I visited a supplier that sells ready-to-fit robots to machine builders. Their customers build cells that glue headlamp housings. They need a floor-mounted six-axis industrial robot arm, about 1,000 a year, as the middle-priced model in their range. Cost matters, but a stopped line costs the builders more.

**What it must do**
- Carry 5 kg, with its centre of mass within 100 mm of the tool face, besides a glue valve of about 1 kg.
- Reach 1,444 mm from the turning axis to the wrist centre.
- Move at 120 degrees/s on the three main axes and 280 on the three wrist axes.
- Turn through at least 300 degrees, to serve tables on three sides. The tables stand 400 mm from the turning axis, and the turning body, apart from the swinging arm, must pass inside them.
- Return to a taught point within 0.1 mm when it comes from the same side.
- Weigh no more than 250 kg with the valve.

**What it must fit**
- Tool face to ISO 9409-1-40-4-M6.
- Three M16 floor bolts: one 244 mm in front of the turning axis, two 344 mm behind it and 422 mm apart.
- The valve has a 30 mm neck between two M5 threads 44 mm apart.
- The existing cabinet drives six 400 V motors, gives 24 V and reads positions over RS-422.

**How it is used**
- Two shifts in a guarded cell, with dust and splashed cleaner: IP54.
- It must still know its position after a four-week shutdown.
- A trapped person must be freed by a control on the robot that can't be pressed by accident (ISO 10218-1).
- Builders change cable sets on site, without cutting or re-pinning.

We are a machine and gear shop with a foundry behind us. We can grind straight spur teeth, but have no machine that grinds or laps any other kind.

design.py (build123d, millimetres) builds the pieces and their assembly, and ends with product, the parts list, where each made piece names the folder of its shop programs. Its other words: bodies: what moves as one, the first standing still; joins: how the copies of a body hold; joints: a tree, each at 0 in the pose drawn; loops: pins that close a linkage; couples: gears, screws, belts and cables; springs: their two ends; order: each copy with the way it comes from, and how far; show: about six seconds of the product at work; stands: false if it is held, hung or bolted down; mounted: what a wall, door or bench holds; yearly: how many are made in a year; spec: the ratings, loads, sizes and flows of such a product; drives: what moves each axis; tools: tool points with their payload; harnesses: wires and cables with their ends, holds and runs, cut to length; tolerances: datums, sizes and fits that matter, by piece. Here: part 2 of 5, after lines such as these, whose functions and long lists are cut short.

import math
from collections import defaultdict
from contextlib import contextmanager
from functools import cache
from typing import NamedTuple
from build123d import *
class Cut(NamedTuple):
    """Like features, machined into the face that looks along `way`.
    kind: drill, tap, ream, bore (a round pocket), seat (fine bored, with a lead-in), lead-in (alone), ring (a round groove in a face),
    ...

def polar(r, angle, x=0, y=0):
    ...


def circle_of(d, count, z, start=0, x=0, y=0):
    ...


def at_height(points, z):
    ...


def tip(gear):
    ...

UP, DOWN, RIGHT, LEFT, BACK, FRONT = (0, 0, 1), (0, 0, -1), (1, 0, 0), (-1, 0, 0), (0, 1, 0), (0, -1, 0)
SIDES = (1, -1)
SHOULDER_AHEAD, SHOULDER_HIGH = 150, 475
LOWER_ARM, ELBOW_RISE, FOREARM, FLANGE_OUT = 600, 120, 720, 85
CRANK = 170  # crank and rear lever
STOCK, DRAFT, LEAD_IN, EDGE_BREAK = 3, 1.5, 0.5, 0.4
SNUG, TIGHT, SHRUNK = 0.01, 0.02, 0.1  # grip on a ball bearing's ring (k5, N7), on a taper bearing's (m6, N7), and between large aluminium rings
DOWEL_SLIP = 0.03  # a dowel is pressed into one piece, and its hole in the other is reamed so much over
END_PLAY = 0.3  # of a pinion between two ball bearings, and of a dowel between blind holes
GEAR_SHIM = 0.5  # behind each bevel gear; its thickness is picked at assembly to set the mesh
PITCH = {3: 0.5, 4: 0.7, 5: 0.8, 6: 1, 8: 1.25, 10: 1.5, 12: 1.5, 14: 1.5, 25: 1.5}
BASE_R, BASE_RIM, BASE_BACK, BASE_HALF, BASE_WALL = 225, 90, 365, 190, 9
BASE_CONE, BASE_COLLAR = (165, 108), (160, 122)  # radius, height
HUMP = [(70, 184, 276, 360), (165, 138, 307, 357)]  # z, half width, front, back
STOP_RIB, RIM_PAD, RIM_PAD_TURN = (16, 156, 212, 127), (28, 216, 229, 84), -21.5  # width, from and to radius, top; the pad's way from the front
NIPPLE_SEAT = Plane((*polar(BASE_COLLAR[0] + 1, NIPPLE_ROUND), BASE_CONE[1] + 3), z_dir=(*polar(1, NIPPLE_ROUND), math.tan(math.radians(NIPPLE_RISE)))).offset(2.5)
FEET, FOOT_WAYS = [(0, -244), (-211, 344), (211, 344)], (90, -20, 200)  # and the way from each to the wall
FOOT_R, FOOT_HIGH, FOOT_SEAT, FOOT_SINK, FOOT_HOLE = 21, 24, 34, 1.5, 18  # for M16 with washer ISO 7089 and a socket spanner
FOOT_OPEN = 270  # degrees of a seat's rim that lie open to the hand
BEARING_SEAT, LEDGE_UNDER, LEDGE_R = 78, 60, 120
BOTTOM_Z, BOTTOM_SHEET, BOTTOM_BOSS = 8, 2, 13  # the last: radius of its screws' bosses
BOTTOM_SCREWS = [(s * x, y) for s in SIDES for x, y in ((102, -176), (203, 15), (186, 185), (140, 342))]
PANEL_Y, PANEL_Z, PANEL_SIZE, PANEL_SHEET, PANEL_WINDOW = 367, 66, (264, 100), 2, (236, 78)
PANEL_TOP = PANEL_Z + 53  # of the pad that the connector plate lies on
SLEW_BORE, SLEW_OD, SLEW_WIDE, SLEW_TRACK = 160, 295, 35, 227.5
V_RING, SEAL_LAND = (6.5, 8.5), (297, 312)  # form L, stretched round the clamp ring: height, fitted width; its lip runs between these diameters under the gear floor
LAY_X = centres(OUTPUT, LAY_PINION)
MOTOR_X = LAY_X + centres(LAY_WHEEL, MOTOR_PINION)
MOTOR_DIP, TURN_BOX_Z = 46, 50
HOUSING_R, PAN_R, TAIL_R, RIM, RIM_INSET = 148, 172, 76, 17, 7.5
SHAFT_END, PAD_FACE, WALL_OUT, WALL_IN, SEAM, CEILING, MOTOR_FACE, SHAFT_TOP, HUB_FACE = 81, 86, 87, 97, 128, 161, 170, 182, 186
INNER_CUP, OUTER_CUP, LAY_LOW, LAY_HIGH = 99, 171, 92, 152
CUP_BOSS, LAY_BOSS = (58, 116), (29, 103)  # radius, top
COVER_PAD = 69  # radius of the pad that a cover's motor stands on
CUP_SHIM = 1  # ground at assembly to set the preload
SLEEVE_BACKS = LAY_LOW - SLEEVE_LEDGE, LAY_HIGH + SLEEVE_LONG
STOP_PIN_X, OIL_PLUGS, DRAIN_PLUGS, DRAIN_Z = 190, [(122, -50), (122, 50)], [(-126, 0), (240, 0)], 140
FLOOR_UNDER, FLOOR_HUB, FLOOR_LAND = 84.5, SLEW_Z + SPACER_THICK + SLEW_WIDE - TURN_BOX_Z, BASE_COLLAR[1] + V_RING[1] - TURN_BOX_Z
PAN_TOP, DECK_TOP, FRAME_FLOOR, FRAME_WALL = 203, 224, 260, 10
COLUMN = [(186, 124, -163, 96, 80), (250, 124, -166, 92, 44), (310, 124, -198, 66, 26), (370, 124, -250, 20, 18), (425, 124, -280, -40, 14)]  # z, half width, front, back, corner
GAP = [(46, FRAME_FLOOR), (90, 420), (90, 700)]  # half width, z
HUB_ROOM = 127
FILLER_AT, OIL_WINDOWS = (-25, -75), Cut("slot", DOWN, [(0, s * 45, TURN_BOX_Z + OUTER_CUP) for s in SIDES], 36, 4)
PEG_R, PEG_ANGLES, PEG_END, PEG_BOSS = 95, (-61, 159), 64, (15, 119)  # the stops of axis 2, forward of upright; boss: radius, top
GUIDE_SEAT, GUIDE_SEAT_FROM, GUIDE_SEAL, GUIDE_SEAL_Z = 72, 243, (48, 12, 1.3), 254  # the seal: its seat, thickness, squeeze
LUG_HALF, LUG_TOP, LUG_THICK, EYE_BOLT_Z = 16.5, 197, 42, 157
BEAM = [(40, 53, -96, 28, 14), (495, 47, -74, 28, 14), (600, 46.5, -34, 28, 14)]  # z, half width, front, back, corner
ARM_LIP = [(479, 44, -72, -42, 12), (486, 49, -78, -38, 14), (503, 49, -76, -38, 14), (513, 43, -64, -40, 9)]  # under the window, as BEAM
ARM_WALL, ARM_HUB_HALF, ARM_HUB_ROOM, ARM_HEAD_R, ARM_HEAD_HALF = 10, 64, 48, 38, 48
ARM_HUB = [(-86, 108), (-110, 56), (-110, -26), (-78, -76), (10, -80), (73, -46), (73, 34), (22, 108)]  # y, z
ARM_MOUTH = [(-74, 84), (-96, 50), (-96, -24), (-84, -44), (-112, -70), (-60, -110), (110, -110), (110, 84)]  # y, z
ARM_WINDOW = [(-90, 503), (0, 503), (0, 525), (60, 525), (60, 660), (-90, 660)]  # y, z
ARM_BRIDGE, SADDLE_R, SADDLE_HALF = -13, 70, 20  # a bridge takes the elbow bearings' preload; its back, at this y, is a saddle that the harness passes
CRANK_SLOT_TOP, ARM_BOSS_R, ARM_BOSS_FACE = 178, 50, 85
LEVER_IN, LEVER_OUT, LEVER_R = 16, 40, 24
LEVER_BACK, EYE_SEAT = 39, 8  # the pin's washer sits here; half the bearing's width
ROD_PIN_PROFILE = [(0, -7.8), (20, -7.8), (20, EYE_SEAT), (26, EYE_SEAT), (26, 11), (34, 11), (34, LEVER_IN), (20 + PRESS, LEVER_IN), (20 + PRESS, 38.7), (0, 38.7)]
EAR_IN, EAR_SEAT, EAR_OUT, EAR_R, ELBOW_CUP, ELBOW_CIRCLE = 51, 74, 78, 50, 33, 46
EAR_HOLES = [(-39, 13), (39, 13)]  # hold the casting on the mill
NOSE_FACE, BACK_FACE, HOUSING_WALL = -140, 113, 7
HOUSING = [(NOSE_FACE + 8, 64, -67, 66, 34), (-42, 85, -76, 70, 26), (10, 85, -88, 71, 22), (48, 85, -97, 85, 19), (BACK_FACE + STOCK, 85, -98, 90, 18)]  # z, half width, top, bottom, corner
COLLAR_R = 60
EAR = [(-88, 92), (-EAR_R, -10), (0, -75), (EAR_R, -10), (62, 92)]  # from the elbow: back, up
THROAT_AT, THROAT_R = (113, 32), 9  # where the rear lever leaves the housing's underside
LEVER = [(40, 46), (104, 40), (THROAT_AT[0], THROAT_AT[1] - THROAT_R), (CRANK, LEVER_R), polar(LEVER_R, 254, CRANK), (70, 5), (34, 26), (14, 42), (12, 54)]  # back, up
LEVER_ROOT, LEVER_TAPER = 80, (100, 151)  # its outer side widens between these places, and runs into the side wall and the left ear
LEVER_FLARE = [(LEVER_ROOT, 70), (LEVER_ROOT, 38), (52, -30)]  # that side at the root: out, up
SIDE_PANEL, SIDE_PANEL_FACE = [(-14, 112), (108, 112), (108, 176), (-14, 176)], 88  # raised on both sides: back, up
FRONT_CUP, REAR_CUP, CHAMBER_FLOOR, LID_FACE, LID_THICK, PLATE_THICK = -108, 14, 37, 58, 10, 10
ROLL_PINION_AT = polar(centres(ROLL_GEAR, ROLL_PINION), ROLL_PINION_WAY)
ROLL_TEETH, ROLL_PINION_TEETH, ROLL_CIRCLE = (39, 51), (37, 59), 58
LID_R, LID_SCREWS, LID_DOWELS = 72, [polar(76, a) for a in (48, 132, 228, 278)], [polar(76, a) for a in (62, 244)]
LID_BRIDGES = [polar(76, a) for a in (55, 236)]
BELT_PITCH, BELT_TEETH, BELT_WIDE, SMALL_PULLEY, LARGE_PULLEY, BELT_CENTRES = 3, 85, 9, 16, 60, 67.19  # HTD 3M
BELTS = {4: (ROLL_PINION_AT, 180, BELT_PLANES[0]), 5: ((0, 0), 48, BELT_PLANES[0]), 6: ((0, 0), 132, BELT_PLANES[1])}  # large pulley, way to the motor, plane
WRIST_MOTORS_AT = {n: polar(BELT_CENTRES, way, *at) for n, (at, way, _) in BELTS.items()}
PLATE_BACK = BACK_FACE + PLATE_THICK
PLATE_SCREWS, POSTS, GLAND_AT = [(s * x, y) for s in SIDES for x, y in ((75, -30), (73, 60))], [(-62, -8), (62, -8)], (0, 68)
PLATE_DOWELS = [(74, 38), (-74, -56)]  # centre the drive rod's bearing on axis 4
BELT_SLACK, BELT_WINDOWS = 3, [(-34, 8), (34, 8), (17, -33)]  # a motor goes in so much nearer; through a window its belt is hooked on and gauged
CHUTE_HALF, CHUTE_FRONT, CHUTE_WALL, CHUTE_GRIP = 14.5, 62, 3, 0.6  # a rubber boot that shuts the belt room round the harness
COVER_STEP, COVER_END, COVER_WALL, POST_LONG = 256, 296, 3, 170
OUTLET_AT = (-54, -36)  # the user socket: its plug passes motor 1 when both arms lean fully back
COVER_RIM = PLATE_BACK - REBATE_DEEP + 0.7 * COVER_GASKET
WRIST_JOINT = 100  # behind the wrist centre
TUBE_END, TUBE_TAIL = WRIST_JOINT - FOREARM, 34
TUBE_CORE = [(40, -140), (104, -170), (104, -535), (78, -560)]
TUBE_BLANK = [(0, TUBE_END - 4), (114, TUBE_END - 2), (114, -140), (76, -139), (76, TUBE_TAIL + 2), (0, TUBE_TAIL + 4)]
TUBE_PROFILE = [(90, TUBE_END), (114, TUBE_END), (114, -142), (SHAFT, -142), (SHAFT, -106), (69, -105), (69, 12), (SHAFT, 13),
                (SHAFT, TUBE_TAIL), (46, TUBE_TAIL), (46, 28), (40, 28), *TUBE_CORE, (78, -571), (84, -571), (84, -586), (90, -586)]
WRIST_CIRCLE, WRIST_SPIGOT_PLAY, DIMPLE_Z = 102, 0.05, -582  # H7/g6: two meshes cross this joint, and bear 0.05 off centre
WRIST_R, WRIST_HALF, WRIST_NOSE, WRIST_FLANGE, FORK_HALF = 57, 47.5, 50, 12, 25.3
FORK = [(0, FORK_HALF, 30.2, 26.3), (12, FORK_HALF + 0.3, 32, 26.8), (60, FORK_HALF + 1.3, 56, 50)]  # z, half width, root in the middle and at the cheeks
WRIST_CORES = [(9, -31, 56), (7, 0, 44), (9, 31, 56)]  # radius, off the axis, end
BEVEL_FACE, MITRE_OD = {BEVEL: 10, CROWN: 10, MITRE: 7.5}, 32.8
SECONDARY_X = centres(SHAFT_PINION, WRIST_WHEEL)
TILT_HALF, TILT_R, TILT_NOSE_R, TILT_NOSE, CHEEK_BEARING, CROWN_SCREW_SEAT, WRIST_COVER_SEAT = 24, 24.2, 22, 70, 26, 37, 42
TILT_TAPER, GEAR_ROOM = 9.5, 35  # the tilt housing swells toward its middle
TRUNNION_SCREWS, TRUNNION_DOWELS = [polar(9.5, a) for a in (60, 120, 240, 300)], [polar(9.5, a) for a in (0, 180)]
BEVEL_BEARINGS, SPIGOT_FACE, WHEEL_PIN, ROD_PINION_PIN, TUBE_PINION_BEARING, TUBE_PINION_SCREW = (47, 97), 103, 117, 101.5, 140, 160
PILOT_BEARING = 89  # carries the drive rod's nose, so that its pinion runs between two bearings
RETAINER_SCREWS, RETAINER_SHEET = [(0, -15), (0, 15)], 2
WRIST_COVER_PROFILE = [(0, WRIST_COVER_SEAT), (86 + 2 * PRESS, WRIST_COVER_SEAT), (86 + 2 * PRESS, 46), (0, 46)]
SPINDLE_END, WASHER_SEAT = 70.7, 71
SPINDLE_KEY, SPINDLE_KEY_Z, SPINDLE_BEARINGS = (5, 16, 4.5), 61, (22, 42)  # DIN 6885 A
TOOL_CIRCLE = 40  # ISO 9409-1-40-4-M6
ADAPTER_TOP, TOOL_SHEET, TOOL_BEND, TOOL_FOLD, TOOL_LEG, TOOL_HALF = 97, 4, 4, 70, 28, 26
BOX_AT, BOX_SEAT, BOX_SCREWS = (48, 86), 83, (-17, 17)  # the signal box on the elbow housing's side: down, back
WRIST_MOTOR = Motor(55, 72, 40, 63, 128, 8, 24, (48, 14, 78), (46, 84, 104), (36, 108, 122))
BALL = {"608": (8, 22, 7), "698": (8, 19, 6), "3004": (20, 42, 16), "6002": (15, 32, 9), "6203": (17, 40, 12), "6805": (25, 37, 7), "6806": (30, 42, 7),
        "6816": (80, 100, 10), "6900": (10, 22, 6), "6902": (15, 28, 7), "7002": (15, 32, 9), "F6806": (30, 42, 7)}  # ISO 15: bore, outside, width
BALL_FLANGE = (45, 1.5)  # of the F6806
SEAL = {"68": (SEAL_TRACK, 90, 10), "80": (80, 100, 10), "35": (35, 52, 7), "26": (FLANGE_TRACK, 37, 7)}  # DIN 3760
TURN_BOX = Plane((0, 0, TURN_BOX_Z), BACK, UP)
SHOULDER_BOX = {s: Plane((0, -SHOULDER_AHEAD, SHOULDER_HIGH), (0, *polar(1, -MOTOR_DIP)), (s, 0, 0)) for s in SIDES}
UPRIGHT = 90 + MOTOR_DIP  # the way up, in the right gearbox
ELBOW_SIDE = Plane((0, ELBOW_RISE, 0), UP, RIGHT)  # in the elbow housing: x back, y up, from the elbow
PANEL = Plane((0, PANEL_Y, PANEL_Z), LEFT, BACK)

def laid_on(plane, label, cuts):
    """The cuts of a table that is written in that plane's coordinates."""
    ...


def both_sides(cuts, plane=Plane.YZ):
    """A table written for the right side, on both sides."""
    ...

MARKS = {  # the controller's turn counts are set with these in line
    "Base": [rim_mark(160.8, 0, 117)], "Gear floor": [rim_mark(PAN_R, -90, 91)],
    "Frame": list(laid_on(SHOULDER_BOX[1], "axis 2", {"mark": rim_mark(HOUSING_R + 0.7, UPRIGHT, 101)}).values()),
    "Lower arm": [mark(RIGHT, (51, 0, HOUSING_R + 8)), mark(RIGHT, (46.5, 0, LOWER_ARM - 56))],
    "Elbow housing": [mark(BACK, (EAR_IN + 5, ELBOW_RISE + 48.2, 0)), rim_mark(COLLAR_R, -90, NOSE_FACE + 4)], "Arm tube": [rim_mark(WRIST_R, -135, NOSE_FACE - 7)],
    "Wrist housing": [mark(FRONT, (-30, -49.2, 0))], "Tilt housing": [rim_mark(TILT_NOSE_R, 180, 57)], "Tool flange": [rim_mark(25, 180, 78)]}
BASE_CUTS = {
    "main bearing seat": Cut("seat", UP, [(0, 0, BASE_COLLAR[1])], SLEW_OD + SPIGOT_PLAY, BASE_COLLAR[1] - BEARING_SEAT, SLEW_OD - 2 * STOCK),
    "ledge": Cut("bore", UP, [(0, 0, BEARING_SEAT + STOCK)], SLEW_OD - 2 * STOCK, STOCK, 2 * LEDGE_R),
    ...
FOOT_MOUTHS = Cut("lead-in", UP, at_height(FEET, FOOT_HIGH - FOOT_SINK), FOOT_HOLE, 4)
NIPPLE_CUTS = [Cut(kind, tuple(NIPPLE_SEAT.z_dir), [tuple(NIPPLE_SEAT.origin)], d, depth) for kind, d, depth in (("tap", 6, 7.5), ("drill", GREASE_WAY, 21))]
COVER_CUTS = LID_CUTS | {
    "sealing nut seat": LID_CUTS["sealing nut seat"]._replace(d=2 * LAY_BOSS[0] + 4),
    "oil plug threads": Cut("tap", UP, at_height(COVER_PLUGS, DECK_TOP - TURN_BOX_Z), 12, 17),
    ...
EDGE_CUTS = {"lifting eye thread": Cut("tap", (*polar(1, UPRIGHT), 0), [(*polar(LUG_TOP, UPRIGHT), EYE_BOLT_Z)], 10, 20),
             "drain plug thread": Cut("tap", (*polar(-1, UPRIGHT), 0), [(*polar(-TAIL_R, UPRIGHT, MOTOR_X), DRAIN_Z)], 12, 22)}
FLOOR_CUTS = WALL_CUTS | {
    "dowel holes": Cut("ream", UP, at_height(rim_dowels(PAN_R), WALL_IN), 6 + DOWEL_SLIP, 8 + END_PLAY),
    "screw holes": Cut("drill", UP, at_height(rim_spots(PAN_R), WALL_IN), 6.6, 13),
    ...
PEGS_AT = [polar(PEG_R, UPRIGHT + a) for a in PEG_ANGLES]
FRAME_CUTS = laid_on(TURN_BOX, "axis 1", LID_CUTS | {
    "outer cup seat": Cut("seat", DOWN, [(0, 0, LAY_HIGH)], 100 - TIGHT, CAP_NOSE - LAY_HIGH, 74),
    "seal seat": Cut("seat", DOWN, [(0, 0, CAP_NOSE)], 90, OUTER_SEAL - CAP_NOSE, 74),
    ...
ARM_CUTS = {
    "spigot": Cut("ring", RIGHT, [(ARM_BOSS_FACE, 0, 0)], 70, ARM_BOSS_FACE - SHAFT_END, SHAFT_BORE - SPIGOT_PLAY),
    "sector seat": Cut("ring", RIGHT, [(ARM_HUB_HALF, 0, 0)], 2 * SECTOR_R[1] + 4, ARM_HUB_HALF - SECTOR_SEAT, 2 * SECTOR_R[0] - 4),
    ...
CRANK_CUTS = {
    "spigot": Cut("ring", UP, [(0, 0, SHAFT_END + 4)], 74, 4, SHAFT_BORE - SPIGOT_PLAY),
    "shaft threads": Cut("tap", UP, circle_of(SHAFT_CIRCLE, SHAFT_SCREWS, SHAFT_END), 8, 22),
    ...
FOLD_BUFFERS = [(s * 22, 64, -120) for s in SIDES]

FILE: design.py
HOUSING_CUTS = {
    "front cup seat": Cut("seat", DOWN, [(0, 0, NOSE_FACE)], 100 - TIGHT, FRONT_CUP - NOSE_FACE, 90),
    "lid seat": Cut("bore", UP, [(0, 0, LID_FACE + 2)], 2 * LID_R + 4, 2, 126),
    "lid ear seats": Cut("bore", UP, at_height(LID_SCREWS + LID_DOWELS + LID_BRIDGES, LID_FACE + 2), 20, 2),
    "lid lobe seat": Cut("bore", UP, [(*ROLL_PINION_AT, LID_FACE + 2)], 38, 2),
    "gear chamber": Cut("bore", UP, [(0, 0, LID_FACE)], 133, LID_FACE - CHAMBER_FLOOR, 90),
    "pinion chamber": Cut("bore", UP, [(*ROLL_PINION_AT, LID_FACE)], 27, LID_FACE - CHAMBER_FLOOR),
    "rear cup seat": Cut("seat", UP, [(0, 0, CHAMBER_FLOOR)], 100 - TIGHT, CHAMBER_FLOOR - REAR_CUP + CUP_SHIM, 90),
    "pinion bearing seat": Cut("seat", UP, [(*ROLL_PINION_AT, CHAMBER_FLOOR)], 22 - SNUG, 7),
    "pinion relief": Cut("bore", UP, [(*ROLL_PINION_AT, CHAMBER_FLOOR - 7)], 18, 1),
    "lid threads": Cut("tap", UP, at_height(LID_SCREWS, LID_FACE), 6, 12),
    "lid dowel holes": Cut("ream", UP, at_height(LID_DOWELS, LID_FACE), 6 - TIGHT, 8),
    "plate threads": Cut("tap", UP, at_height(PLATE_SCREWS, BACK_FACE), 5, 13),
    "plate dowel holes": Cut("ream", UP, at_height(PLATE_DOWELS, BACK_FACE), 6 - TIGHT, 8),
    "buffer seats": Cut("bore", BACK, [(x, y + 4, z) for x, y, z in FOLD_BUFFERS], 22, 4),
    "buffer threads": Cut("tap", BACK, FOLD_BUFFERS, 6, 11),
    **{f"{name} clamping holes": Cut("drill", (s, 0, 0), [(s * EAR_OUT, ELBOW_RISE - up, back) for back, up in EAR_HOLES], 6.6, EAR_OUT - EAR_IN + 1)
       for name, s in (("right", 1), ("left", -1))},
    "signal box seat": Cut("bore", LEFT, [(-BOX_SEAT - 2.5, *BOX_AT)], 50, 2.5),
    "signal box threads": Cut("tap", LEFT, [(-BOX_SEAT, BOX_AT[0] + s, BOX_AT[1]) for s in BOX_SCREWS], 4, 9),
} | both_sides({"pin flange seat": Cut("bore", UP, [(0, 0, 85)], 60, 85 - EAR_SEAT),
                "pin seat": Cut("seat", UP, [(0, 0, EAR_SEAT)], 32, 24),
                "pin threads": Cut("tap", UP, circle_of(ELBOW_CIRCLE, 4, EAR_SEAT, 45), 5, 12)}, ELBOW_SIDE)
LEVER_CUTS = laid_on(ELBOW_SIDE, "lever", {"pin spot face": Cut("bore", UP, [(CRANK, 0, 2 - LEVER_IN)], 38, 2),
                                           "pin hole": Cut("ream", UP, [(CRANK, 0, -LEVER_IN)], 20, 25),
                                           "washer seat": Cut("bore", DOWN, [(CRANK, 0, -LEVER_BACK - STOCK)], 32, STOCK)})
TUBE_CUTS = {"wrist threads": Cut("tap", DOWN, circle_of(WRIST_CIRCLE, 4, TUBE_END, 45), 6, 15),
             "wrist dowel hole": Cut("ream", DOWN, [(WRIST_CIRCLE / 2, 0, TUBE_END)], 4 + DOWEL_SLIP, 8),
             "gear threads": Cut("tap", UP, circle_of(ROLL_CIRCLE, 6, TUBE_TAIL), 5, 15)}
ROLL_GEAR_CUTS = {"screw holes": Cut("drill", UP, circle_of(ROLL_CIRCLE, 6, ROLL_TEETH[1]), 5.5, 18),
                  "lightening holes": Cut("drill", UP, circle_of(100, 12, ROLL_TEETH[1]), 16, 13)}
GEAR_LID_CUTS = {
    "seal seat": Cut("seat", DOWN, [(0, 0, LID_FACE)], 52, 8),
    "hub hole": Cut("bore", DOWN, [(0, 0, LID_FACE + 8)], 44, 3),
    "pinion bearing seat": Cut("seat", DOWN, [(*ROLL_PINION_AT, LID_FACE)], 22 - SNUG, 8 + END_PLAY),
    "pinion hole": Cut("drill", DOWN, [(*ROLL_PINION_AT, LID_FACE + 8)], 17, 3),
    "screw holes": Cut("drill", DOWN, at_height(LID_SCREWS, LID_FACE), 6.6, 11),
    "dowel holes": Cut("ream", DOWN, at_height(LID_DOWELS, LID_FACE), 6 + DOWEL_SLIP, 11),
}
WRIST_MOTOR_SCREWS = {n: circle_of(WRIST_MOTOR.circle, 4, BACK_FACE, 45, *at) for n, at in WRIST_MOTORS_AT.items()}
MOTOR_PLATE_CUTS = {
    "motor holes": Cut("bore", UP, [(*polar(BELT_CENTRES - BELT_SLACK / 2, way, *at), PLATE_BACK) for at, way, _ in BELTS.values()],
                       WRIST_MOTOR.spigot + BELT_SLACK + 1.5, 11),  # with room to slacken and to tension the belts
    "belt windows": Cut("bore", UP, at_height(BELT_WINDOWS, PLATE_BACK), 24, 11),
    "rod bearing seat": Cut("seat", DOWN, [(0, 0, BACK_FACE)], 22 - SNUG, 7),
    "dowel holes": Cut("ream", DOWN, at_height(PLATE_DOWELS, BACK_FACE), 6 + DOWEL_SLIP, 11),
    "rod hole": Cut("drill", UP, [(0, 0, PLATE_BACK)], 17, 11),
    "counterbores": Cut("bore", UP, at_height(PLATE_SCREWS, PLATE_BACK), 10, 5.5),
    "screw holes": Cut("drill", UP, at_height(PLATE_SCREWS, PLATE_BACK - 5.5), 5.5, 6),
    "motor threads": Cut("tap", UP, [(x, y, PLATE_BACK) for spots in WRIST_MOTOR_SCREWS.values() for x, y, _ in spots], 4, 12),
    "post threads": Cut("tap", UP, at_height(POSTS, PLATE_BACK), 5, 12),
    "gland thread": Cut("tap", UP, [(*GLAND_AT, PLATE_BACK)], 25, 13.5),
}
WRIST_SCREWS = [(x, WRIST_JOINT - WRIST_FLANGE, z) for x, z, _ in circle_of(WRIST_CIRCLE, 4, 0)]
WRIST_CUTS = {
    "spigot": Cut("ring", BACK, [(0, SPIGOT_FACE, 0)], 120, SPIGOT_FACE - WRIST_JOINT, 90 - WRIST_SPIGOT_PLAY),
    "dowel hole": Cut("ream", BACK, [(x, WRIST_JOINT, z) for x, z in [polar(WRIST_CIRCLE / 2, -45)]], 4 - TIGHT, 9),
    "bevel pinion holes": Cut("drill", BACK, [(s * SECONDARY_X, SPIGOT_FACE, 0) for s in SIDES], 19, 66),
    "bevel pinion rooms": Cut("bore", BACK, [(s * SECONDARY_X, SPIGOT_FACE, 0) for s in SIDES], 20, 73.2, 19),
    "bevel bearing seats": Cut("seat", BACK, [(s * SECONDARY_X, SPIGOT_FACE, 0) for s in SIDES], 22, SPIGOT_FACE - BEVEL_BEARINGS[0], 20),
    "pilot bearing seat": Cut("seat", BACK, [(0, SPIGOT_FACE, 0)], BALL["698"][1] - SNUG, SPIGOT_FACE - PILOT_BEARING),
    "retainer threads": Cut("tap", BACK, [(x, SPIGOT_FACE, z) for x, z in RETAINER_SCREWS], 4, 10),
    "screw holes": Cut("drill", BACK, [(x, WRIST_JOINT, z) for x, _, z in WRIST_SCREWS], 6.6, WRIST_FLANGE + 1),
} | both_sides({
    "cover seat": Cut("seat", UP, [(0, 0, WRIST_HALF + 1)], 86, WRIST_HALF + 1 - WRIST_COVER_SEAT),
    "crown room": Cut("bore", UP, [(0, 0, WRIST_COVER_SEAT)], 84, 9),
    "tooth groove": Cut("ring", UP, [(0, 0, CHEEK_BEARING + 7)], 84, 3.5, 56),
    "bearing seat": Cut("seat", UP, [(0, 0, CHEEK_BEARING + 7)], 42 - SNUG, 9.5),
    "bearing flange seat": Cut("undercut", UP, [(0, 0, CHEEK_BEARING + BALL_FLANGE[1])], BALL_FLANGE[0] + 1, 4, 42)})
GROOVE_WIDE, GROOVE_FLOOR, GROOVE_CORNER = 17, 45.5, 3.2  # the four screw grooves in the wrist
TILT_CUTS = {
    "gear room": Cut("seat", DOWN, [(0, 0, -30)], GEAR_ROOM, 50),
    "inner bearing seat": Cut("seat", DOWN, [(0, 0, 20)], 32 - SNUG, 11),
    "seal seat": Cut("seat", UP, [(0, 0, TILT_NOSE)], SEAL["26"][1], 7),
    "outer bearing seat": Cut("seat", UP, [(0, 0, TILT_NOSE - 7)], 32 - SNUG, TILT_NOSE - 7 - SPINDLE_BEARINGS[1]),
    "spindle hole": Cut("bore", UP, [(0, 0, SPINDLE_BEARINGS[1])], 27, 12),
    "mitre bearing seat": Cut("seat", LEFT, [(-TILT_HALF, 0, 0)], 42 - SNUG, 7),
    "mitre hole": Cut("bore", LEFT, [(7 - TILT_HALF, 0, 0)], 36, 10),
    "crown threads": Cut("tap", RIGHT, [(TILT_HALF, v, u) for u, v in TRUNNION_SCREWS], 4, 12),
    "crown dowel holes": Cut("ream", RIGHT, [(TILT_HALF, v, u) for u, v in TRUNNION_DOWELS], 4 + TIGHT, 8),
}
TILT_GREASE_HOLE = Cut("tap", FRONT, [(0, -28.6, 0)], 4, 13)  # into the gear room
# A crown gear's trunnion stops short of the thrust disc, so that the screws clamp shim and bearing
CROWN_HUB, CROWN_SHOULDER, CROWN_SEAT = (z - SECONDARY_X for z in (CHEEK_BEARING + END_PLAY, CHEEK_BEARING + 7 + GEAR_SHIM, CROWN_SCREW_SEAT))
CROWN_RELIEF = (29.4, CROWN_SHOULDER - 3.2, CROWN_SHOULDER)  # where the grinding wheel runs out: diameter, from, to
CROWN_CUTS = {"bearing shoulder": Cut("ring", DOWN, [(0, 0, CROWN_SHOULDER - 3.5)], 60, 3.5, 30),
              "web": Cut("ring", DOWN, [(0, 0, CROWN_SHOULDER)], 60, 1, 33.6),
              "screw holes": Cut("drill", DOWN, at_height(TRUNNION_SCREWS, CROWN_HUB), 4.5, 12),
              "dowel holes": Cut("ream", DOWN, at_height(TRUNNION_DOWELS, CROWN_HUB), 4 + TIGHT, 8.3)}
THRUST_DISC_CUTS = {"screw holes": Cut("drill", UP, at_height(TRUNNION_SCREWS, CHEEK_BEARING), 4.5, 4),
                    "dowel holes": Cut("ream", UP, at_height(TRUNNION_DOWELS, CHEEK_BEARING), 4 - TIGHT, 4)}
GREASE_HOLE = Cut("tap", UP, [(0, 0, WRIST_COVER_PROFILE[-1][1])], 4, 6)  # a long screw in it jacks the wrist cover off
MITRE_CUTS = {"threads": Cut("tap", UP, at_height(TRUNNION_SCREWS, TILT_HALF), 4, 6.5),
              "dowel holes": Cut("ream", UP, at_height(TRUNNION_DOWELS, TILT_HALF), 4 + TIGHT, 5)}
SPINDLE_CUTS = {"keyway": Cut("slot", RIGHT, [(7.7, 0, SPINDLE_KEY_Z + s * (SPINDLE_KEY[1] - SPINDLE_KEY[0]) / 2) for s in SIDES], SPINDLE_KEY[0], 7.7 - SPINDLE_KEY[2])}
FLANGE_CUTS = {"tool threads": Cut("tap", UP, circle_of(TOOL_CIRCLE, 4, FLANGE_OUT, 45), 6, 13.5),
               "dowel hole": Cut("ream", UP, [(TOOL_CIRCLE / 2, 0, FLANGE_OUT)], 6, 7)}
ADAPTER_CUTS = {"screw holes": Cut("drill", UP, circle_of(TOOL_CIRCLE, 4, ADAPTER_TOP, 45), 6.6, 15),
                "dowel hole": Cut("ream", UP, [(TOOL_CIRCLE / 2, 0, ADAPTER_TOP)], 6 - TIGHT, 15)}
TUBE_PINION_CUTS = {f"set screw thread {k + 1}": Cut("tap", way, [(12.5 * way[0], 12.5 * way[1], TUBE_PINION_SCREW)], 4, 7.5) for k, way in enumerate((RIGHT, BACK))}
END_THREAD = {"rod pin": Cut("tap", DOWN, [(0, 0, ROD_PIN_PROFILE[0][1])], 8, 16), "rod pin shank": Cut("tap", UP, [(0, 0, ROD_PIN_PROFILE[-1][1])], 8, 17),
              "elbow pin": Cut("tap", UP, [(0, 0, 118.3)], 6, 12), "spindle": Cut("tap", UP, [(0, 0, SPINDLE_END)], 5, 14)}
CROSS_HOLE = {"bevel pinion": Cut("ream", RIGHT, [(5, 0, WHEEL_PIN)], 3, 11), "wrist wheel": Cut("ream", RIGHT, [(8, 0, 0)], 3, 17),
              "rod pinion": Cut("ream", RIGHT, [(6, 0, ROD_PINION_PIN)], 2.5, 13), "drive rod": Cut("ream", RIGHT, [(4, 0, ROD_PINION_PIN - FOREARM)], 2.5, 9)}


# ======================================================================== Features that many pieces share
ON_PLANE = (Align.CENTER, Align.CENTER, Align.MIN)


def broken(profile):
    """A turned outline (diameter, z) as (radius, z), with its square outside corners chamfered."""
    points, out = [Vector(d / 2, z) for d, z in profile], []
    sense = sum(a.cross(b).Z for a, b in zip(points, points[1:] + points[:1]))
    for a, b, c in zip(points[-1:] + points, points, points[1:] + points[:1]):
        come, go = b - a, c - b
        if b.X > 0 and abs(come.dot(go)) < 1e-9 and abs(come.X * come.Y) < 1e-9 and come.cross(go).Z * sense > 0:
            edge = LEAD_IN if min(come.length, go.length) > 3 else 0.3
            out += [b - come.normalized() * edge, b + go.normalized() * edge]
        else:
            out.append(b)
    return [(p.X, p.Y) for p in out]


def outline(points, corner=0):
    """A closed polygon, with its corners rounded."""
    sense = sum(a[0] * b[1] - a[1] * b[0] for a, b in zip(points, [*points[1:], points[0]]))
    with BuildSketch() as shape:
        Polygon(*(points if sense > 0 else points[::-1]), align=None)
        if corner:
            fillet(shape.vertices(), corner)
    return shape.sketch


def spun(points):
    """The solid that an outline (radius, z) sweeps round z."""
    with BuildPart() as solid:
        revolve(Plane.XZ * outline(points), Axis.Z)
    return solid.part


def turned(profile):
    return spun(broken(profile))


def boss(r, low, high, x=0, y=0, draft=DRAFT):
    """A drafted round boss that rises from low to high, where its radius is r."""
    foot = r + abs(high - low) * math.tan(math.radians(draft))
    return Pos(x, y) * spun([(0, low), (foot, low), (r, high), (0, high)])


def egg(big, small, length=MOTOR_X):
    """Two circles, at the origin and along x, and their tangents."""
    lean = math.degrees(math.acos((big - small) / length))
    with BuildSketch() as shape:
        with BuildLine():
            ThreePointArc(polar(big, lean), (-big, 0), polar(big, -lean))
            Line(polar(big, -lean), polar(small, -lean, length))
            ThreePointArc(polar(small, -lean, length), (length + small, 0), polar(small, lean, length))
            Line(polar(small, lean, length), polar(big, lean))
        make_face()
    return shape.sketch


def section(z, half, low, high, corner, wall=0, crown=2.5, ridged=True):
    """A cast section at z: a rounded box whose sides bulge by crown, which is their draft; ridged where the flask parts. With wall, the room inside it."""
    half, low, high, corner = half - wall, low + wall, high - wall, max(corner - wall, 4)
    x, y0, y1, middle = half - crown, low + crown, high - crown, (low + high) / 2
    across = Polyline if ridged else ThreePointArc
    with BuildSketch() as shape:
        if crown:
            with BuildLine():
                across((-x, y0), (0, low), (x, y0))
                ThreePointArc((x, y0), (half, middle), (x, y1))
                across((x, y1), (0, high), (-x, y1))
                ThreePointArc((-x, y1), (-half, middle), (-x, y0))
            make_face()
        else:
            Polygon((-x, y0), (x, y0), (x, y1), (-x, y1), align=None)
        fillet([v for v in shape.vertices() if abs(v.X) > 1], corner)
    return Pos(0, 0, z) * shape.sketch


def pilot(cut):
    """Diameter and full depth of the drill for a hole."""
    if cut.kind == "tap":
        return round(cut.d - PITCH[cut.d] + 0.01, 1), cut.depth + 2 * PITCH[cut.d]
    if cut.kind == "ream":
        return round(cut.d, 1) - (0.5 if cut.d > 13 else 0.2), cut.depth + 1
    return cut.d, cut.depth


def cutter(cut):
    """What one feature takes away, below z = 0."""
    r, deep = cut.d / 2, -cut.depth
    if cut.kind in ("bore", "ring", "undercut"):
        inner = cut.inner / 2 * (cut.kind == "ring")
        return spun([(inner, 0), (r, 0), (r, deep), (inner, deep)])
    if cut.kind in ("seat", "lead-in"):
        return spun([(0, 0), (r + LEAD_IN, 0), (r, -LEAD_IN), (r, deep), (0, deep)])
    d, depth = pilot(cut)
    step = [(r, deep), (d / 2, deep)] if d < cut.d else []
    return spun([(0, 0), (r, 0), *step, (d / 2, -depth), (0, -depth - 0.3 * d)])


def machine(*cuts):
    """Takes these features out of the part that is being built."""
    tools = []
    for cut in cuts:
        if cut.kind == "slot":
            a, b = map(Vector, cut.spots)
            with BuildSketch(Plane((a + b) / 2, b - a, cut.way)) as slot:
                SlotCenterToCenter((b - a).length, cut.d)
            extrude(slot.sketch, -cut.depth, mode=Mode.SUBTRACT)
        else:
            tool = cutter(cut)
            tools += [Plane(spot, z_dir=cut.way).location * tool for spot in cut.spots]
    if tools:
        add(tools, mode=Mode.SUBTRACT)


def underside(part):
    """The outline of a piece's lowest face."""
    return part.faces().sort_by(Axis.Z)[0].outer_wire()


def face_off(plane, r, x=0, y=0):
    """Machines the stock off a round pad, down to that plane."""
    add(plane.location * boss(r, 0, 2 * STOCK, x, y, 0), mode=Mode.SUBTRACT)


def base_circle(gear):
    return gear.module * gear.teeth / 2 * math.cos(math.radians(20))


def tooth_half(gear, r):
    """Half a tooth's thickness at radius r, in degrees; under the base circle the flank is radial."""
    pressure, involute = math.radians(20), lambda a: math.tan(a) - a
    at_base = (math.pi / 2 + 2 * gear.shift * math.tan(pressure) - gear.play / 2 / gear.module) / gear.teeth + involute(pressure)
    return math.degrees(at_base - involute(math.acos(min(base_circle(gear) / r, 1))))


def tooth_gaps(gear):
    """What hob and grinding wheel take from a blank; a tooth stands on +x."""
    m = gear.module
    root, top = tip(gear) / 2 - 2.25 * m, tip(gear) / 2 + 0.05 * m
    start, steps = max(base_circle(gear), root), 2 if gear.teeth > 40 else 5
    radii = [start + (top - start) * k / steps for k in range(steps + 1)]
    flank = [(r, tooth_half(gear, r)) for r in radii]
    curve = lambda points: Edge.make_three_point_arc(*points) if steps == 2 else Edge.make_spline([Vector(p) for p in points])
    edges, pitch = [], 360 / gear.teeth
    for k in range(gear.teeth):
        rise, fall = [polar(r, k * pitch - a) for r, a in flank], [polar(r, k * pitch + a) for r, a in flank[::-1]]
        a, b = k * pitch + flank[0][1], (k + 1) * pitch - flank[0][1]
        floor = [fall[-1], *([polar(root, a), polar(root, b)] if root < start else []), polar(start, b)]
        edges += [curve(rise), Edge.make_line(rise[-1], fall[0]), curve(fall), *(Edge.make_line(p, q) for p, q in zip(floor, floor[1:]))]
    return Face(Wire.make_circle(top + m), [Wire(edges)])


def hob(gear, low, high):
    extrude(Pos(0, 0, low) * tooth_gaps(gear), high - low, dir=UP, mode=Mode.SUBTRACT)


def bevel_cones(gear):
    """Cone distance, and the pitch, root and tip cones' half angles in radians; stub teeth."""
    pitch, far = math.atan2(gear.teeth, gear.mate), gear.module * math.hypot(gear.teeth, gear.mate) / 2
    return far, pitch, pitch - math.atan((1 - gear.shift) * gear.module / far), pitch + math.atan((0.75 + gear.shift) * gear.module / far)


def bevel_corner(gear, cone, toe=False):
    """(diameter, z) from the apex, where the "root" or "tip" cone ends at the heel or the toe."""
    far, pitch, root, top = bevel_cones(gear)
    angle = top if cone == "tip" else root
    along = (far - BEVEL_FACE[gear] * toe) / math.cos(angle - pitch)
    return round(2 * along * math.sin(angle), 2), round(along * math.cos(angle), 2)

def bevel_flank(gear, steps=8):
    """One side of the tooth gap that lies on +x, root to tip, where the spherical involute cuts the plane z = 1."""
    _, pitch, root, top = bevel_cones(gear)
    base = math.asin(math.sin(pitch) * math.cos(math.radians(20)))
    involute = lambda a: math.acos(math.cos(a) / math.cos(base)) / math.sin(base) - math.acos(math.tan(base) / math.tan(a)) if a > base else 0
    half = (math.pi / 2 - 2 * gear.shift * math.tan(math.radians(20)) + gear.play / 2 / gear.module) / gear.teeth - involute(pitch)
    cones = [root + (top - root) * 1.05 * k / steps for k in range(steps + 1)]
    return [polar(math.tan(a), math.degrees(half + involute(a))) for a in cones]


def bevel_teeth(gear):
    """Cuts straight bevel teeth whose apex is the origin; a tooth stands on +x."""
    far, pitch, _, top = bevel_cones(gear)
    middle = Vector(math.sin(pitch), 0, math.cos(pitch))

    def gap(distance):
        on_ray = lambda x, y: Vector(x, y, 1) * (distance / Vector(x, y, 1).dot(middle))
        left, right = ([on_ray(x, s * y) for x, y in bevel_flank(gear)] for s in SIDES)
        clear = on_ray(math.tan(top + 0.03), 0)
        return Wire([Edge.make_spline(left), Edge.make_line(left[-1], clear), Edge.make_line(clear, right[-1]), Edge.make_spline(right[::-1]), Edge.make_line(right[0], left[0])])

    tool = Solid.make_loft([gap(far - BEVEL_FACE[gear] - 2), gap(far + 3)], True)
    with PolarLocations(0, gear.teeth, 180 / gear.teeth):
        add(tool, mode=Mode.SUBTRACT)


def keyway(key, low, high):
    """Broaches a hub for a parallel key on +x."""
    with Locations((0, 0, low)):
        Box(key[2] + key[0] + 0.3, key[0], high - low, align=(Align.MIN, Align.CENTER, Align.MIN), mode=Mode.SUBTRACT)


def rounded_top(shape, low, high, edge, draft=DRAFT):
    """A drafted prism of that outline from low to high, with its far edge rounded."""
    with BuildPart() as prism:
        extrude(shape, abs(high - low), dir=UP, taper=draft)
        if edge:
            fillet(prism.edges().group_by(Axis.Z)[-1], edge)
        if high < low:
            mirror(about=Plane.XY, mode=Mode.REPLACE)
    return Pos(0, 0, low) * prism.part


# ======================================================================== Castings: each is a skin with its stock, less the room that its core forms
def base_outline(inset=0):
    corner = math.degrees(math.atan2(BASE_BACK, BASE_HALF) - math.acos(BASE_R / math.hypot(BASE_BACK, BASE_HALF)))
    r, half, back = BASE_R - inset, BASE_HALF - inset * 0.9, BASE_BACK - inset
    with BuildSketch() as shape:
        with BuildLine():
            ThreePointArc(polar(r, 180 - corner), (0, -r), polar(r, corner))
            Polyline(polar(r, corner), (half, back), (-half, back), polar(r, 180 - corner))
        make_face()
        fillet(shape.vertices().group_by(Axis.Y)[-1], 36 - inset)
    return shape.sketch


def base_hump(inset=0):
    with BuildPart() as hump:
        for z, half, front, back in HUMP:
            with BuildSketch(Plane.XY.offset(z - inset)):
                with Locations((0, (front + back) / 2)):
                    RectangleRounded(2 * (half - inset), back - front - 2 * inset, 24 - inset)
        loft(ruled=True)
        fillet(hump.edges().group_by(Axis.Z)[-1], 14 - inset)
    return hump.part


@cache
def base_casting():
    with BuildPart() as skin:
        add(rounded_top(base_outline(), -STOCK, BASE_RIM, 7))
        add(base_hump())
        fillet(skin.edges(Select.NEW), 8)
        add(spun([(0, 80), (BASE_R - 12, 80), (BASE_R - 12, BASE_RIM - 0.5), BASE_CONE, (BASE_COLLAR[0] + 1, BASE_CONE[1] + 3), BASE_COLLAR, (0, BASE_COLLAR[1])]))
        for (wide, near, far, top), foot, turn in ((STOP_RIB, BASE_RIM - 4, 0), (RIM_PAD, -STOCK, RIM_PAD_TURN)):
            add(Rot(0, 0, turn) * rounded_top(outline([(-wide / 2, -far), (wide / 2, -far), (wide / 2, -near), (-wide / 2, -near)], 5), foot, top, 2))
        add(NIPPLE_SEAT.location * boss(5, -3, 0, draft=60))
        for (x, y), inward in zip(FEET, FOOT_WAYS):
            add(Pos(x, y) * Rot(0, 0, inward) * rounded_top(egg(FOOT_R, FOOT_R + 10, 34), -STOCK, FOOT_HIGH, 3))
        half = PANEL_SIZE[0] / 2 + 5
        add(rounded_top(outline([(-half, 345), (half, 345), (half, PANEL_Y + 4), (-half, PANEL_Y + 4)], 10), -STOCK, PANEL_TOP, 0, 1.1))
    with BuildPart() as room:
        add(rounded_top(base_outline(BASE_WALL), -STOCK - 1, BASE_RIM - BASE_WALL, 5))
        add(spun([(0, 70), (BASE_R - 20, 70), (BASE_R - 20, BASE_RIM - 7), (BASE_CONE[0] - 8, BASE_CONE[1] - 8), (0, BASE_CONE[1] - 8)]))
        add(base_hump(BASE_WALL))
        add(boss(BASE_COLLAR[0] - 2, BASE_COLLAR[1], LEDGE_UNDER), mode=Mode.SUBTRACT)
        for at in map(Vector, BOTTOM_SCREWS):  # each boss is tied to the wall by a web
            to_wall = base_outline().wire().closest_points(Vertex(*at))[0] - at
            add(Plane(at, to_wall, UP).location * rounded_top(egg(BOTTOM_BOSS, 12, 12), BASE_RIM + 5, BOTTOM_Z + STOCK, 0), mode=Mode.SUBTRACT)
            add(boss(11, BOTTOM_Z + 2 * STOCK, BOTTOM_Z, at.X, at.Y), mode=Mode.SUBTRACT)
        add(spun([(0, 50), (LEDGE_R, 50), (LEDGE_R, BEARING_SEAT + STOCK), (SLEW_OD / 2 - STOCK, BEARING_SEAT + STOCK), (SLEW_OD / 2 - STOCK, 124), (0, 124)]))
        with BuildSketch(PANEL.offset(6)):
            RectangleRounded(*PANEL_WINDOW, 6)
        extrude(amount=-34)
    return skin.part, room.part


def foot_edges():
    """Where the rims of the washers' seats are broken: all round, but beside the wall."""
    return [Edge.make_circle(FOOT_SEAT / 2 + LEAD_IN, Plane((*at, FOOT_HIGH), (*polar(-1, inward - FOOT_OPEN / 2), 0), UP), 0, FOOT_OPEN) for at, inward in zip(FEET, FOOT_WAYS)]


def make_base():
    skin, room = base_casting()
    with BuildPart() as base:
        add(skin)
        add(room, mode=Mode.SUBTRACT)
        split(bisect_by=Plane.XY)
        split(bisect_by=PANEL, keep=Keep.BOTTOM)
        chamfer(underside(base.part).edges(), LEAD_IN)
        chamfer(base.faces().sort_by(Axis.Y)[-1].edges().sort_by(Axis.Z)[-1], LEAD_IN)
        for edge in foot_edges():
            with BuildSketch(Plane(edge @ 0, edge @ 0 - edge.arc_center, -(edge % 0))):
                Polygon((0, 0), (-2 * LEAD_IN, 0), (-2 * LEAD_IN, -2 * LEAD_IN), align=None)
            revolve(axis=Axis(edge.arc_center, UP), revolution_arc=FOOT_OPEN, mode=Mode.SUBTRACT)
        machine(*BASE_CUTS.values(), FOOT_MOUTHS, *NIPPLE_CUTS, *MARKS["Base"])
    return base.part


@cache
def gear_floor_casting():
    with BuildPart() as skin:
        add(rounded_top(egg(PAN_R, TAIL_R), WALL_IN + STOCK, FLOOR_UNDER, 1.5))
        add(boss(106, FLOOR_UNDER + 1, FLOOR_HUB - 5, draft=5))
        add(boss(72, FLOOR_HUB - 6, WALL_OUT, draft=3), mode=Mode.SUBTRACT)
        near, far = (d / 2 for d in SEAL_LAND)
        add(spun([(near - 1, FLOOR_UNDER + 1), (near, FLOOR_LAND - STOCK), (far, FLOOR_LAND - STOCK), (far + 1, FLOOR_UNDER + 1)]))
        add(rounded_top(egg(PAN_R - RIM, TAIL_R - RIM), WALL_IN + STOCK + 1, WALL_IN - 3, 3, 5), mode=Mode.SUBTRACT)
        add(boss(CUP_BOSS[0], WALL_OUT + 1, CUP_BOSS[1]))
        add(boss(LAY_BOSS[0], WALL_OUT + 1, LAY_BOSS[1], LAY_X))
        add(boss(16, WALL_OUT + 1, 120, STOP_PIN_X, draft=3))
    return skin.part, boss(41, 50, CUP_BOSS[1] + 2, draft=0)


def make_gear_floor():
    skin, room = gear_floor_casting()
    with BuildPart() as floor:
        add(skin)
        add(room, mode=Mode.SUBTRACT)
        with BuildSketch(Plane.XY.offset(WALL_IN)):
            add(egg(PAN_R + 2, TAIL_R + 2))
            add(egg(PAN_R - RIM - 2, TAIL_R - RIM - 2), mode=Mode.SUBTRACT)
        extrude(amount=2 * STOCK, mode=Mode.SUBTRACT)
        machine(*FLOOR_CUTS.values(), *MARKS["Gear floor"])
    return floor.part


def frame_deck(big, small, top, edge, side):
    """One side of a step of the axis 1 gear case; its top falls away from the middle."""
    with BuildPart() as deck:
        extrude(TURN_BOX.offset(WALL_IN - STOCK) * egg(big, small), top)
        split(bisect_by=Plane((0, 0, top), z_dir=(side * math.tan(math.radians(1.2)), 0, 1)), keep=Keep.BOTTOM)
        fillet(deck.faces().sort_by(Axis.Z)[-1].edges(), edge)
        split(bisect_by=Plane((0, 0, 0), z_dir=(side, 0, 0)))
    return deck.part


def frame_gap(wall=0):
    """The room between the gear housings, in which the lower arm and the crank swing."""
    with BuildPart() as gap:
        right = [(x + wall, z - wall) for x, z in GAP]
        extrude(Plane.XZ * outline(right + [(-x, z) for x, z in right[::-1]], 10), 400, both=True)
        with Locations((0, -SHOULDER_AHEAD, SHOULDER_HIGH)):
            Cylinder(HUB_ROOM + wall, 2 * (WALL_OUT + 1 + wall), rotation=(0, 90, 0))
    return gap.part


@cache
def frame_casting():
    with BuildPart() as skin:
        loft([section(*row, crown=5, ridged=False) for row in COLUMN])
        add(frame_gap(), mode=Mode.SUBTRACT)
        add([frame_deck(PAN_R, TAIL_R, PAN_TOP, 10, s) for s in SIDES])
        add([frame_deck(116, TAIL_R - 3, DECK_TOP, 5, s) for s in SIDES])
        with BuildPart(mode=Mode.PRIVATE) as housing:
            extrude(Plane.XY.offset(WALL_OUT) * egg(HOUSING_R + 0.9, TAIL_R + 0.9), SEAM + STOCK - WALL_OUT, taper=1.2)
            fillet(housing.edges().group_by(Axis.Z)[0], 12)
            add([boss(75, WALL_OUT + 1, PAD_FACE - 2, draft=5), boss(LAY_BOSS[0] - 3, WALL_OUT + 1, SLEEVE_BACKS[0] - 6, LAY_X, draft=30)])
        add([box.location * housing.part for box in SHOULDER_BOX.values()])
    with BuildPart() as room:
        loft([section(*row, wall=FRAME_WALL + 1, crown=5, ridged=False) for row in COLUMN[:3]], ruled=True)
        add(frame_gap(FRAME_WALL), mode=Mode.SUBTRACT)
        for box in SHOULDER_BOX.values():
            extrude(box.offset(WALL_OUT) * egg(HOUSING_R, TAIL_R), 60, mode=Mode.SUBTRACT)
        add(TURN_BOX.location * rounded_top(egg(PAN_R - RIM, TAIL_R - RIM), WALL_IN - STOCK - 1, PAN_TOP - 13 - TURN_BOX_Z, 5))
        add(TURN_BOX.location * rounded_top(egg(107, TAIL_R - RIM + 2), WALL_IN + 22, CEILING, 4))
        for r, x in ((CUP_BOSS[0], 0), (LAY_BOSS[0], LAY_X), (68, MOTOR_X)):
            add(TURN_BOX.location * boss(r, 215, LAY_HIGH, x), mode=Mode.SUBTRACT)
        add([boss(37, PAN_TOP - 10, GUIDE_SEAT_FROM, draft=0), boss(GUIDE_SEAT / 2 - STOCK, PAN_TOP, FRAME_FLOOR + 2, draft=0)])
        with BuildPart(mode=Mode.PRIVATE) as pocket:
            add(rounded_top(egg(HOUSING_R - RIM + 1, TAIL_R - RIM + 1), SEAM + STOCK + 1, WALL_IN, 4))
            add(boss(CUP_BOSS[0], WALL_OUT, CUP_BOSS[1]), mode=Mode.SUBTRACT)
            add(boss(LAY_BOSS[0], WALL_OUT, LAY_BOSS[1], LAY_X), mode=Mode.SUBTRACT)
            add(boss(41, SHAFT_END, SEAM, draft=0))
        add([box.location * pocket.part for box in SHOULDER_BOX.values()])
        add([SHOULDER_BOX[1].location * boss(PEG_BOSS[0], WALL_OUT, PEG_BOSS[1], *at) for at in PEGS_AT], mode=Mode.SUBTRACT)
    return skin.part, room.part


def make_frame():
    skin, room = frame_casting()
    with BuildPart() as frame:
        add(skin)
        add(room, mode=Mode.SUBTRACT)
        split(bisect_by=TURN_BOX.offset(WALL_IN))
        face_off(TURN_BOX.offset(MOTOR_FACE), 76, MOTOR_X)
        for box in SHOULDER_BOX.values():
            extrude(box.offset(SEAM) * egg(HOUSING_R + 2, TAIL_R + 2), 2 * STOCK, mode=Mode.SUBTRACT)
            face_off(box.offset(PAD_FACE - 2 * STOCK), 76)
        machine(*FRAME_CUTS.values(), OIL_WINDOWS, *MARKS["Frame"])
    return frame.part


@cache
def gear_cover_casting():
    with BuildPart() as skin:
        add(rounded_top(egg(HOUSING_R, TAIL_R), SEAM - STOCK, MOTOR_FACE - 2, 28, 2))
        add(spun([(0, 160), (96, 160), (94, MOTOR_FACE - 2.5), (82, MOTOR_FACE + 3), (74, HUB_FACE + STOCK), (0, HUB_FACE + STOCK)]))
        add(boss(COVER_PAD, SEAM, MOTOR_FACE + STOCK, MOTOR_X, draft=4))
        fillet(skin.edges(Select.NEW), 2)
        add(boss(LAY_BOSS[0] - 2, CEILING, MOTOR_FACE + STOCK, LAY_X, draft=40))
        lug = outline([(120, -LUG_HALF), (LUG_TOP + STOCK, -LUG_HALF), (LUG_TOP + STOCK, LUG_HALF), (120, LUG_HALF)], 8)
        add(Rot(0, 0, UPRIGHT) * rounded_top(lug, SEAM - STOCK, SEAM + LUG_THICK, 3, 1.2))
        fillet(skin.edges(Select.NEW).filter_by_position(Axis.Z, SEAM, HUB_FACE), 10)
    with BuildPart() as room:
        add(rounded_top(egg(HOUSING_R - RIM + 0.5, TAIL_R - RIM + 0.5), SEAM - STOCK - 1, CEILING, 11, 6))
        for r, x in ((CUP_BOSS[0], 0), (LAY_BOSS[0], LAY_X), (68, MOTOR_X)):
            add(boss(r, MOTOR_FACE, LAY_HIGH, x), mode=Mode.SUBTRACT)
        add(boss(46, SEAM, HUB_FACE + STOCK + 2, draft=0))
    return skin.part, room.part


@cache
def recessed_cover():
    """The right cover as it is faced and recessed for its screws, and the edges round each recess's mouth."""
    (skin, room), recesses = gear_cover_casting(), COVER_CUTS["screw recesses"]
    with BuildPart() as cover:
        add(skin)
        add(room, mode=Mode.SUBTRACT)
        split(bisect_by=Plane.XY.offset(SEAM))
        split(bisect_by=Plane.XY.offset(HUB_FACE), keep=Keep.BOTTOM)
        face_off(Plane.XY.offset(MOTOR_FACE), 76, MOTOR_X)
        face_off(Plane((*polar(LUG_TOP, UPRIGHT), EYE_BOLT_Z), z_dir=(*polar(1, UPRIGHT), 0)), LUG_THICK)
        machine(recesses)
    mouths = []
    for x, y, _ in recesses.spots:
        faces = [face for face in cover.faces() if all(math.dist(tuple(edge @ t)[:2], (x, y)) < recesses.d / 2 + 0.01 for edge in face.edges() for t in (0, 0.5))]
        edges = [edge for face in faces for edge in face.edges()]
        mouths.append([edge for edge in edges if edges.count(edge) == 1])
    return cover.part, mouths


@cache
def make_right_cover():
    recessed, mouths = recessed_cover()
    with BuildPart() as cover:
        add(recessed.solid().chamfer(EDGE_BREAK, None, sum(mouths, [])))
        chamfer(underside(cover.part).edges(), LEAD_IN)
        add(Pos(MOTOR_X, 0, MOTOR_FACE) * spun([(COVER_PAD - LEAD_IN, 0), (COVER_PAD + LEAD_IN, -2 * LEAD_IN), (COVER_PAD + 3 * LEAD_IN, 0)]), mode=Mode.SUBTRACT)
        machine(*(cut for title, cut in (COVER_CUTS | EDGE_CUTS).items() if title != "screw recesses"))
    return cover.part


def make_left_cover():
    with BuildPart() as cover:
        mirror(make_right_cover(), Plane.XZ)
    return cover.part


def arm_barrel():
    """The lower arm's head between its side walls, about the elbow's axis."""
    centre = ARM_BRIDGE - SADDLE_R
    with BuildPart() as barrel:
        Cylinder(ARM_HEAD_R - 2, 2 * ARM_HEAD_HALF, rotation=(0, 90, 0))
        revolve(outline([(-SADDLE_HALF, ARM_BRIDGE), (SADDLE_HALF, ARM_BRIDGE), (SADDLE_HALF + 2, 60), (-SADDLE_HALF - 2, 60)], 8), Axis((0, centre, 0), RIGHT), mode=Mode.SUBTRACT)
        fillet(barrel.edges(Select.NEW), 3)
    return barrel.part


@cache
def lower_arm_casting():
    with BuildPart() as skin:
        add(Plane.YZ.location * rounded_top(outline(ARM_HUB, 30), 0, ARM_HUB_HALF, 9))
        add(Plane.YZ.location * boss(ARM_HEAD_R - 1, 0, ARM_HEAD_HALF, 0, LOWER_ARM))
        mirror(about=Plane.YZ)
        add(Plane.YZ.location * boss(ARM_BOSS_R, 50, ARM_BOSS_FACE + STOCK, draft=3))
        loft([section(*row, crown=2, ridged=False) for row in BEAM], ruled=True)
        fillet(skin.edges(Select.NEW).filter_by_position(Axis.Z, 0, CRANK_SLOT_TOP), 12)
        loft([section(*row, crown=2, ridged=False) for row in ARM_LIP], ruled=True)
    with BuildPart() as room:
        loft([section(*row, wall=ARM_WALL, crown=0) for row in BEAM], ruled=True)
        extrude(Plane.YZ * outline(ARM_MOUTH, 8), ARM_HUB_ROOM, both=True)
        extrude(Plane.XZ * outline([(-44, 60), (44, 60), (44, CRANK_SLOT_TOP), (-44, CRANK_SLOT_TOP)], 4), -110)
        extrude(Plane.YZ * outline(ARM_WINDOW, 6), 35, both=True)
        add(Pos(0, 0, LOWER_ARM) * arm_barrel(), mode=Mode.SUBTRACT)
        add(Plane.YZ.location * boss(46, 0, -ARM_HUB_HALF - 2, draft=0))
    return skin.part, room.part


def make_lower_arm():
    skin, room = lower_arm_casting()
    with BuildPart() as arm:
        add(skin)
        add(room, mode=Mode.SUBTRACT)
        split(bisect_by=Plane.YZ.offset(ARM_BOSS_FACE), keep=Keep.BOTTOM)
        machine(*ARM_CUTS.values(), *MARKS["Lower arm"])
    return arm.part


@cache
def crank_casting():
    with BuildPart() as skin:
        add(rounded_top(egg(39, LEVER_R, CRANK), LEVER_IN - STOCK, LEVER_OUT, 3))
        add(boss(34.5, LEVER_OUT - 1, SHAFT_END + 4))
        add(Pos(62, 0) * rounded_top(egg(18, 12, 66), LEVER_OUT + 1, LEVER_IN + 12, 4, 8), mode=Mode.SUBTRACT)
    return skin.part, None


def make_crank():
    with BuildPart() as crank:
        add(crank_casting()[0])
        split(bisect_by=Plane.XY.offset(LEVER_IN))
        machine(*CRANK_CUTS.values())
    return crank.part


def chute_plan(inset=0):
    """The slot in the elbow housing's underside, which widens toward the back: x, z."""
    right = [(CHUTE_HALF - inset, CHUTE_FRONT + inset), (CHUTE_HALF + 1.2 - inset, 130)]
    return outline(right + [(-x, z) for x, z in right[::-1]], 6 - inset)


def rear_lever():
    with BuildPart() as lever:
        with BuildSketch(ELBOW_SIDE.offset(-LEVER_ROOT)):
            add(outline(LEVER))
            with Locations((CRANK, 0)):
                Circle(LEVER_R)
            holes(2 * THROAT_R, [THROAT_AT])
        extrude(amount=LEVER_ROOT - LEVER_IN - 1)
        with BuildSketch(Plane.XZ) as plan:
            add(outline([(0, 0), (-LEVER_ROOT, 0), (-LEVER_ROOT, LEVER_TAPER[0]), (-LEVER_OUT, LEVER_TAPER[1]), (-LEVER_OUT, 200), (0, 200)]))
            fillet(plan.vertices().filter_by_position(Axis.Y, *LEVER_TAPER), 15)
        extrude(amount=-200, mode=Mode.INTERSECT)
        extrude(outline([(0, 150), (0, 50), *((-out, ELBOW_RISE - up) for out, up in LEVER_FLARE)], 12), 200, dir=UP, mode=Mode.INTERSECT)
    return lever.part


@cache
def elbow_housing_casting():
    with BuildPart() as skin:
        loft([section(*row) for row in HOUSING], ruled=True)
        add(boss(COLLAR_R, NOSE_FACE + 12, NOSE_FACE - STOCK, draft=0))
        with BuildPart(mode=Mode.PRIVATE) as ear:
            with BuildSketch(ELBOW_SIDE.offset(EAR_IN)) as side:
                add(outline(EAR))
                fillet(side.vertices().sort_by(Axis.Y)[:3], 42)
            extrude(amount=EAR_OUT - EAR_IN, taper=DRAFT)
            fillet(ear.faces().sort_by(Axis.X)[-1].edges(), 6)
            add(ELBOW_SIDE.location * rounded_top(outline(SIDE_PANEL, 14), SIDE_PANEL_FACE - 8, SIDE_PANEL_FACE, 3, 25))
            mirror(about=Plane.YZ)
        add(ear.part)
        add(rear_lever())
        fillet(skin.edges(Select.NEW).filter_by_position(Axis.X, -LEVER_IN - 2, 0), 3)
        add(ELBOW_SIDE.location * boss(17, -LEVER_IN - 2, -LEVER_IN + 2, CRANK, draft=10))
    with BuildPart() as room:
        loft([section(*row, wall=HOUSING_WALL) for row in [*HOUSING[:-1], (BACK_FACE + STOCK + 1, *HOUSING[-1][1:])]], ruled=True)
        for low, high in ((NOSE_FACE - 10, FRONT_CUP + 7), (REAR_CUP - 7, LID_FACE + 2)):  # the walls that carry the bearings
            add(boss(200, low, high, draft=0), mode=Mode.SUBTRACT)
        add([boss(7, LID_FACE, BACK_FACE + 6, *at, draft=0) for at in PLATE_SCREWS + PLATE_DOWELS], mode=Mode.SUBTRACT)
        add(spun([(0, NOSE_FACE - 5), (45, NOSE_FACE - 5), (45, CHAMBER_FLOOR + STOCK), (63, CHAMBER_FLOOR + STOCK), (63, LID_FACE + 5), (0, LID_FACE + 5)]))
        extrude(Plane.XZ.offset(-66) * chute_plan(), -30)  # the harness's way in
    return skin.part, room.part


def make_elbow_housing():
    skin, room = elbow_housing_casting()
    with BuildPart() as housing:
        add(skin)
        add(room, mode=Mode.SUBTRACT)
        split(bisect_by=Plane.XY.offset(NOSE_FACE))
        extrude(section(BACK_FACE, *HOUSING[-1][1:], wall=-1.5), 2 * STOCK, mode=Mode.SUBTRACT)
        machine(*HOUSING_CUTS.values(), *LEVER_CUTS.values(), *MARKS["Elbow housing"])
    return housing.part


def tube_dimples():
    """The four hollows in the arm tube behind the wrist screws."""
    with BuildPart() as dimple:
        with BuildSketch(Plane.XZ):
            with BuildLine():
                ThreePointArc((0, -34), (10, 0), (0, 34))
                Line((0, 34), (0, -34))
            make_face()
        revolve(axis=Axis.Z)
    return [Rot(0, 0, 45 + 90 * k) * Pos(WRIST_R + 7.7, 0, DIMPLE_Z) * dimple.part for k in range(4)]


def arm_tube_casting():
    with BuildPart() as skin:
        add(spun([(d / 2, z) for d, z in TUBE_BLANK]))
        add(tube_dimples(), mode=Mode.SUBTRACT)
    return skin.part, spun([(0, TUBE_TAIL + 5), (TUBE_CORE[0][0] / 2, TUBE_TAIL + 5), *((d / 2, z) for d, z in TUBE_CORE), (TUBE_CORE[-1][0] / 2, TUBE_END - 5), (0, TUBE_END - 5)])


def make_arm_tube():
    with BuildPart() as tube:
        add(turned(TUBE_PROFILE))
        add(tube_dimples(), mode=Mode.SUBTRACT)
        machine(*TUBE_CUTS.values(), *MARKS["Arm tube"])
        dowel = TUBE_CUTS["wrist dowel hole"]
        machine(dowel._replace(kind="bore", depth=pilot(dowel)[1]))  # reamed to its floor
    return tube.part


def rear_cover_body(wall=0):
    """The rear cover's outside, or with wall the room in it."""
    shape = HOUSING[-1][1:]
    with BuildPart() as body:
        add(rounded_top(section(0, *shape, wall=wall), COVER_RIM - bool(wall), COVER_STEP + 3 - wall, 5 - wall, 1))
        add(rounded_top(section(0, *shape[:3], 30, wall=wall + 8), COVER_STEP - 5, COVER_END - wall, 8 - wall, 2))
    return body.part


def make_rear_cover():
    with BuildPart() as cover:
        add(rear_cover_body())
        add(rear_cover_body(COVER_WALL), mode=Mode.SUBTRACT)
        machine(Cut("bore", UP, at_height(POSTS, COVER_END), 5.5, COVER_WALL), Cut("bore", UP, [(*OUTLET_AT, COVER_END)], 16.2, COVER_WALL))
    return cover.part


@cache
def wrist_casting():
    along = Plane((0, 0, 0), RIGHT, BACK)
    fork = section(0, WRIST_HALF, -WRIST_NOSE, WRIST_NOSE, 6, crown=1.5)
    on_rim = lambda edge, t: edge.position_at(t).normalized() * WRIST_R
    rim = Face(Wire([Edge.make_three_point_arc(on_rim(e, 0), on_rim(e, 0.5), on_rim(e, 1)) for e in fork.wire().edges()]))
    with BuildPart() as skin:
        with BuildSketch(along):
            add(fork)
            split(bisect_by=Plane.XZ)
        revolve(axis=Axis.X, revolution_arc=180)
        extrude(along * fork, 40, dir=BACK)
        loft([along.offset(40) * fork, along.offset(84) * rim], ruled=True)
        extrude(along.offset(84) * rim, SPIGOT_FACE + STOCK - 84, dir=BACK)
        for s in SIDES:  # the fork opens toward both sides, for the swing of axis 5
            loft([Pos(0, 0, s * z) * outline([(-w, -60), (w, -60), (w, cheek), (5, root), (-5, root), (-w, cheek)], 2) for z, w, root, cheek in FORK],
                 ruled=True, mode=Mode.SUBTRACT)
    with BuildPart() as room:
        add([along.location * boss(r, SPIGOT_FACE + 2 * STOCK, end, 0, y, 0.5) for r, y, end in WRIST_CORES])
    return skin.part, room.part


def wrist_groove():
    """Outline of a screw groove in the wrist's skin: across, and along the arm."""
    half, end = GROOVE_WIDE / 2, WRIST_JOINT - WRIST_FLANGE
    return outline([(-half, 45), (half, 45), (half, end), (-half, end)], GROOVE_CORNER)
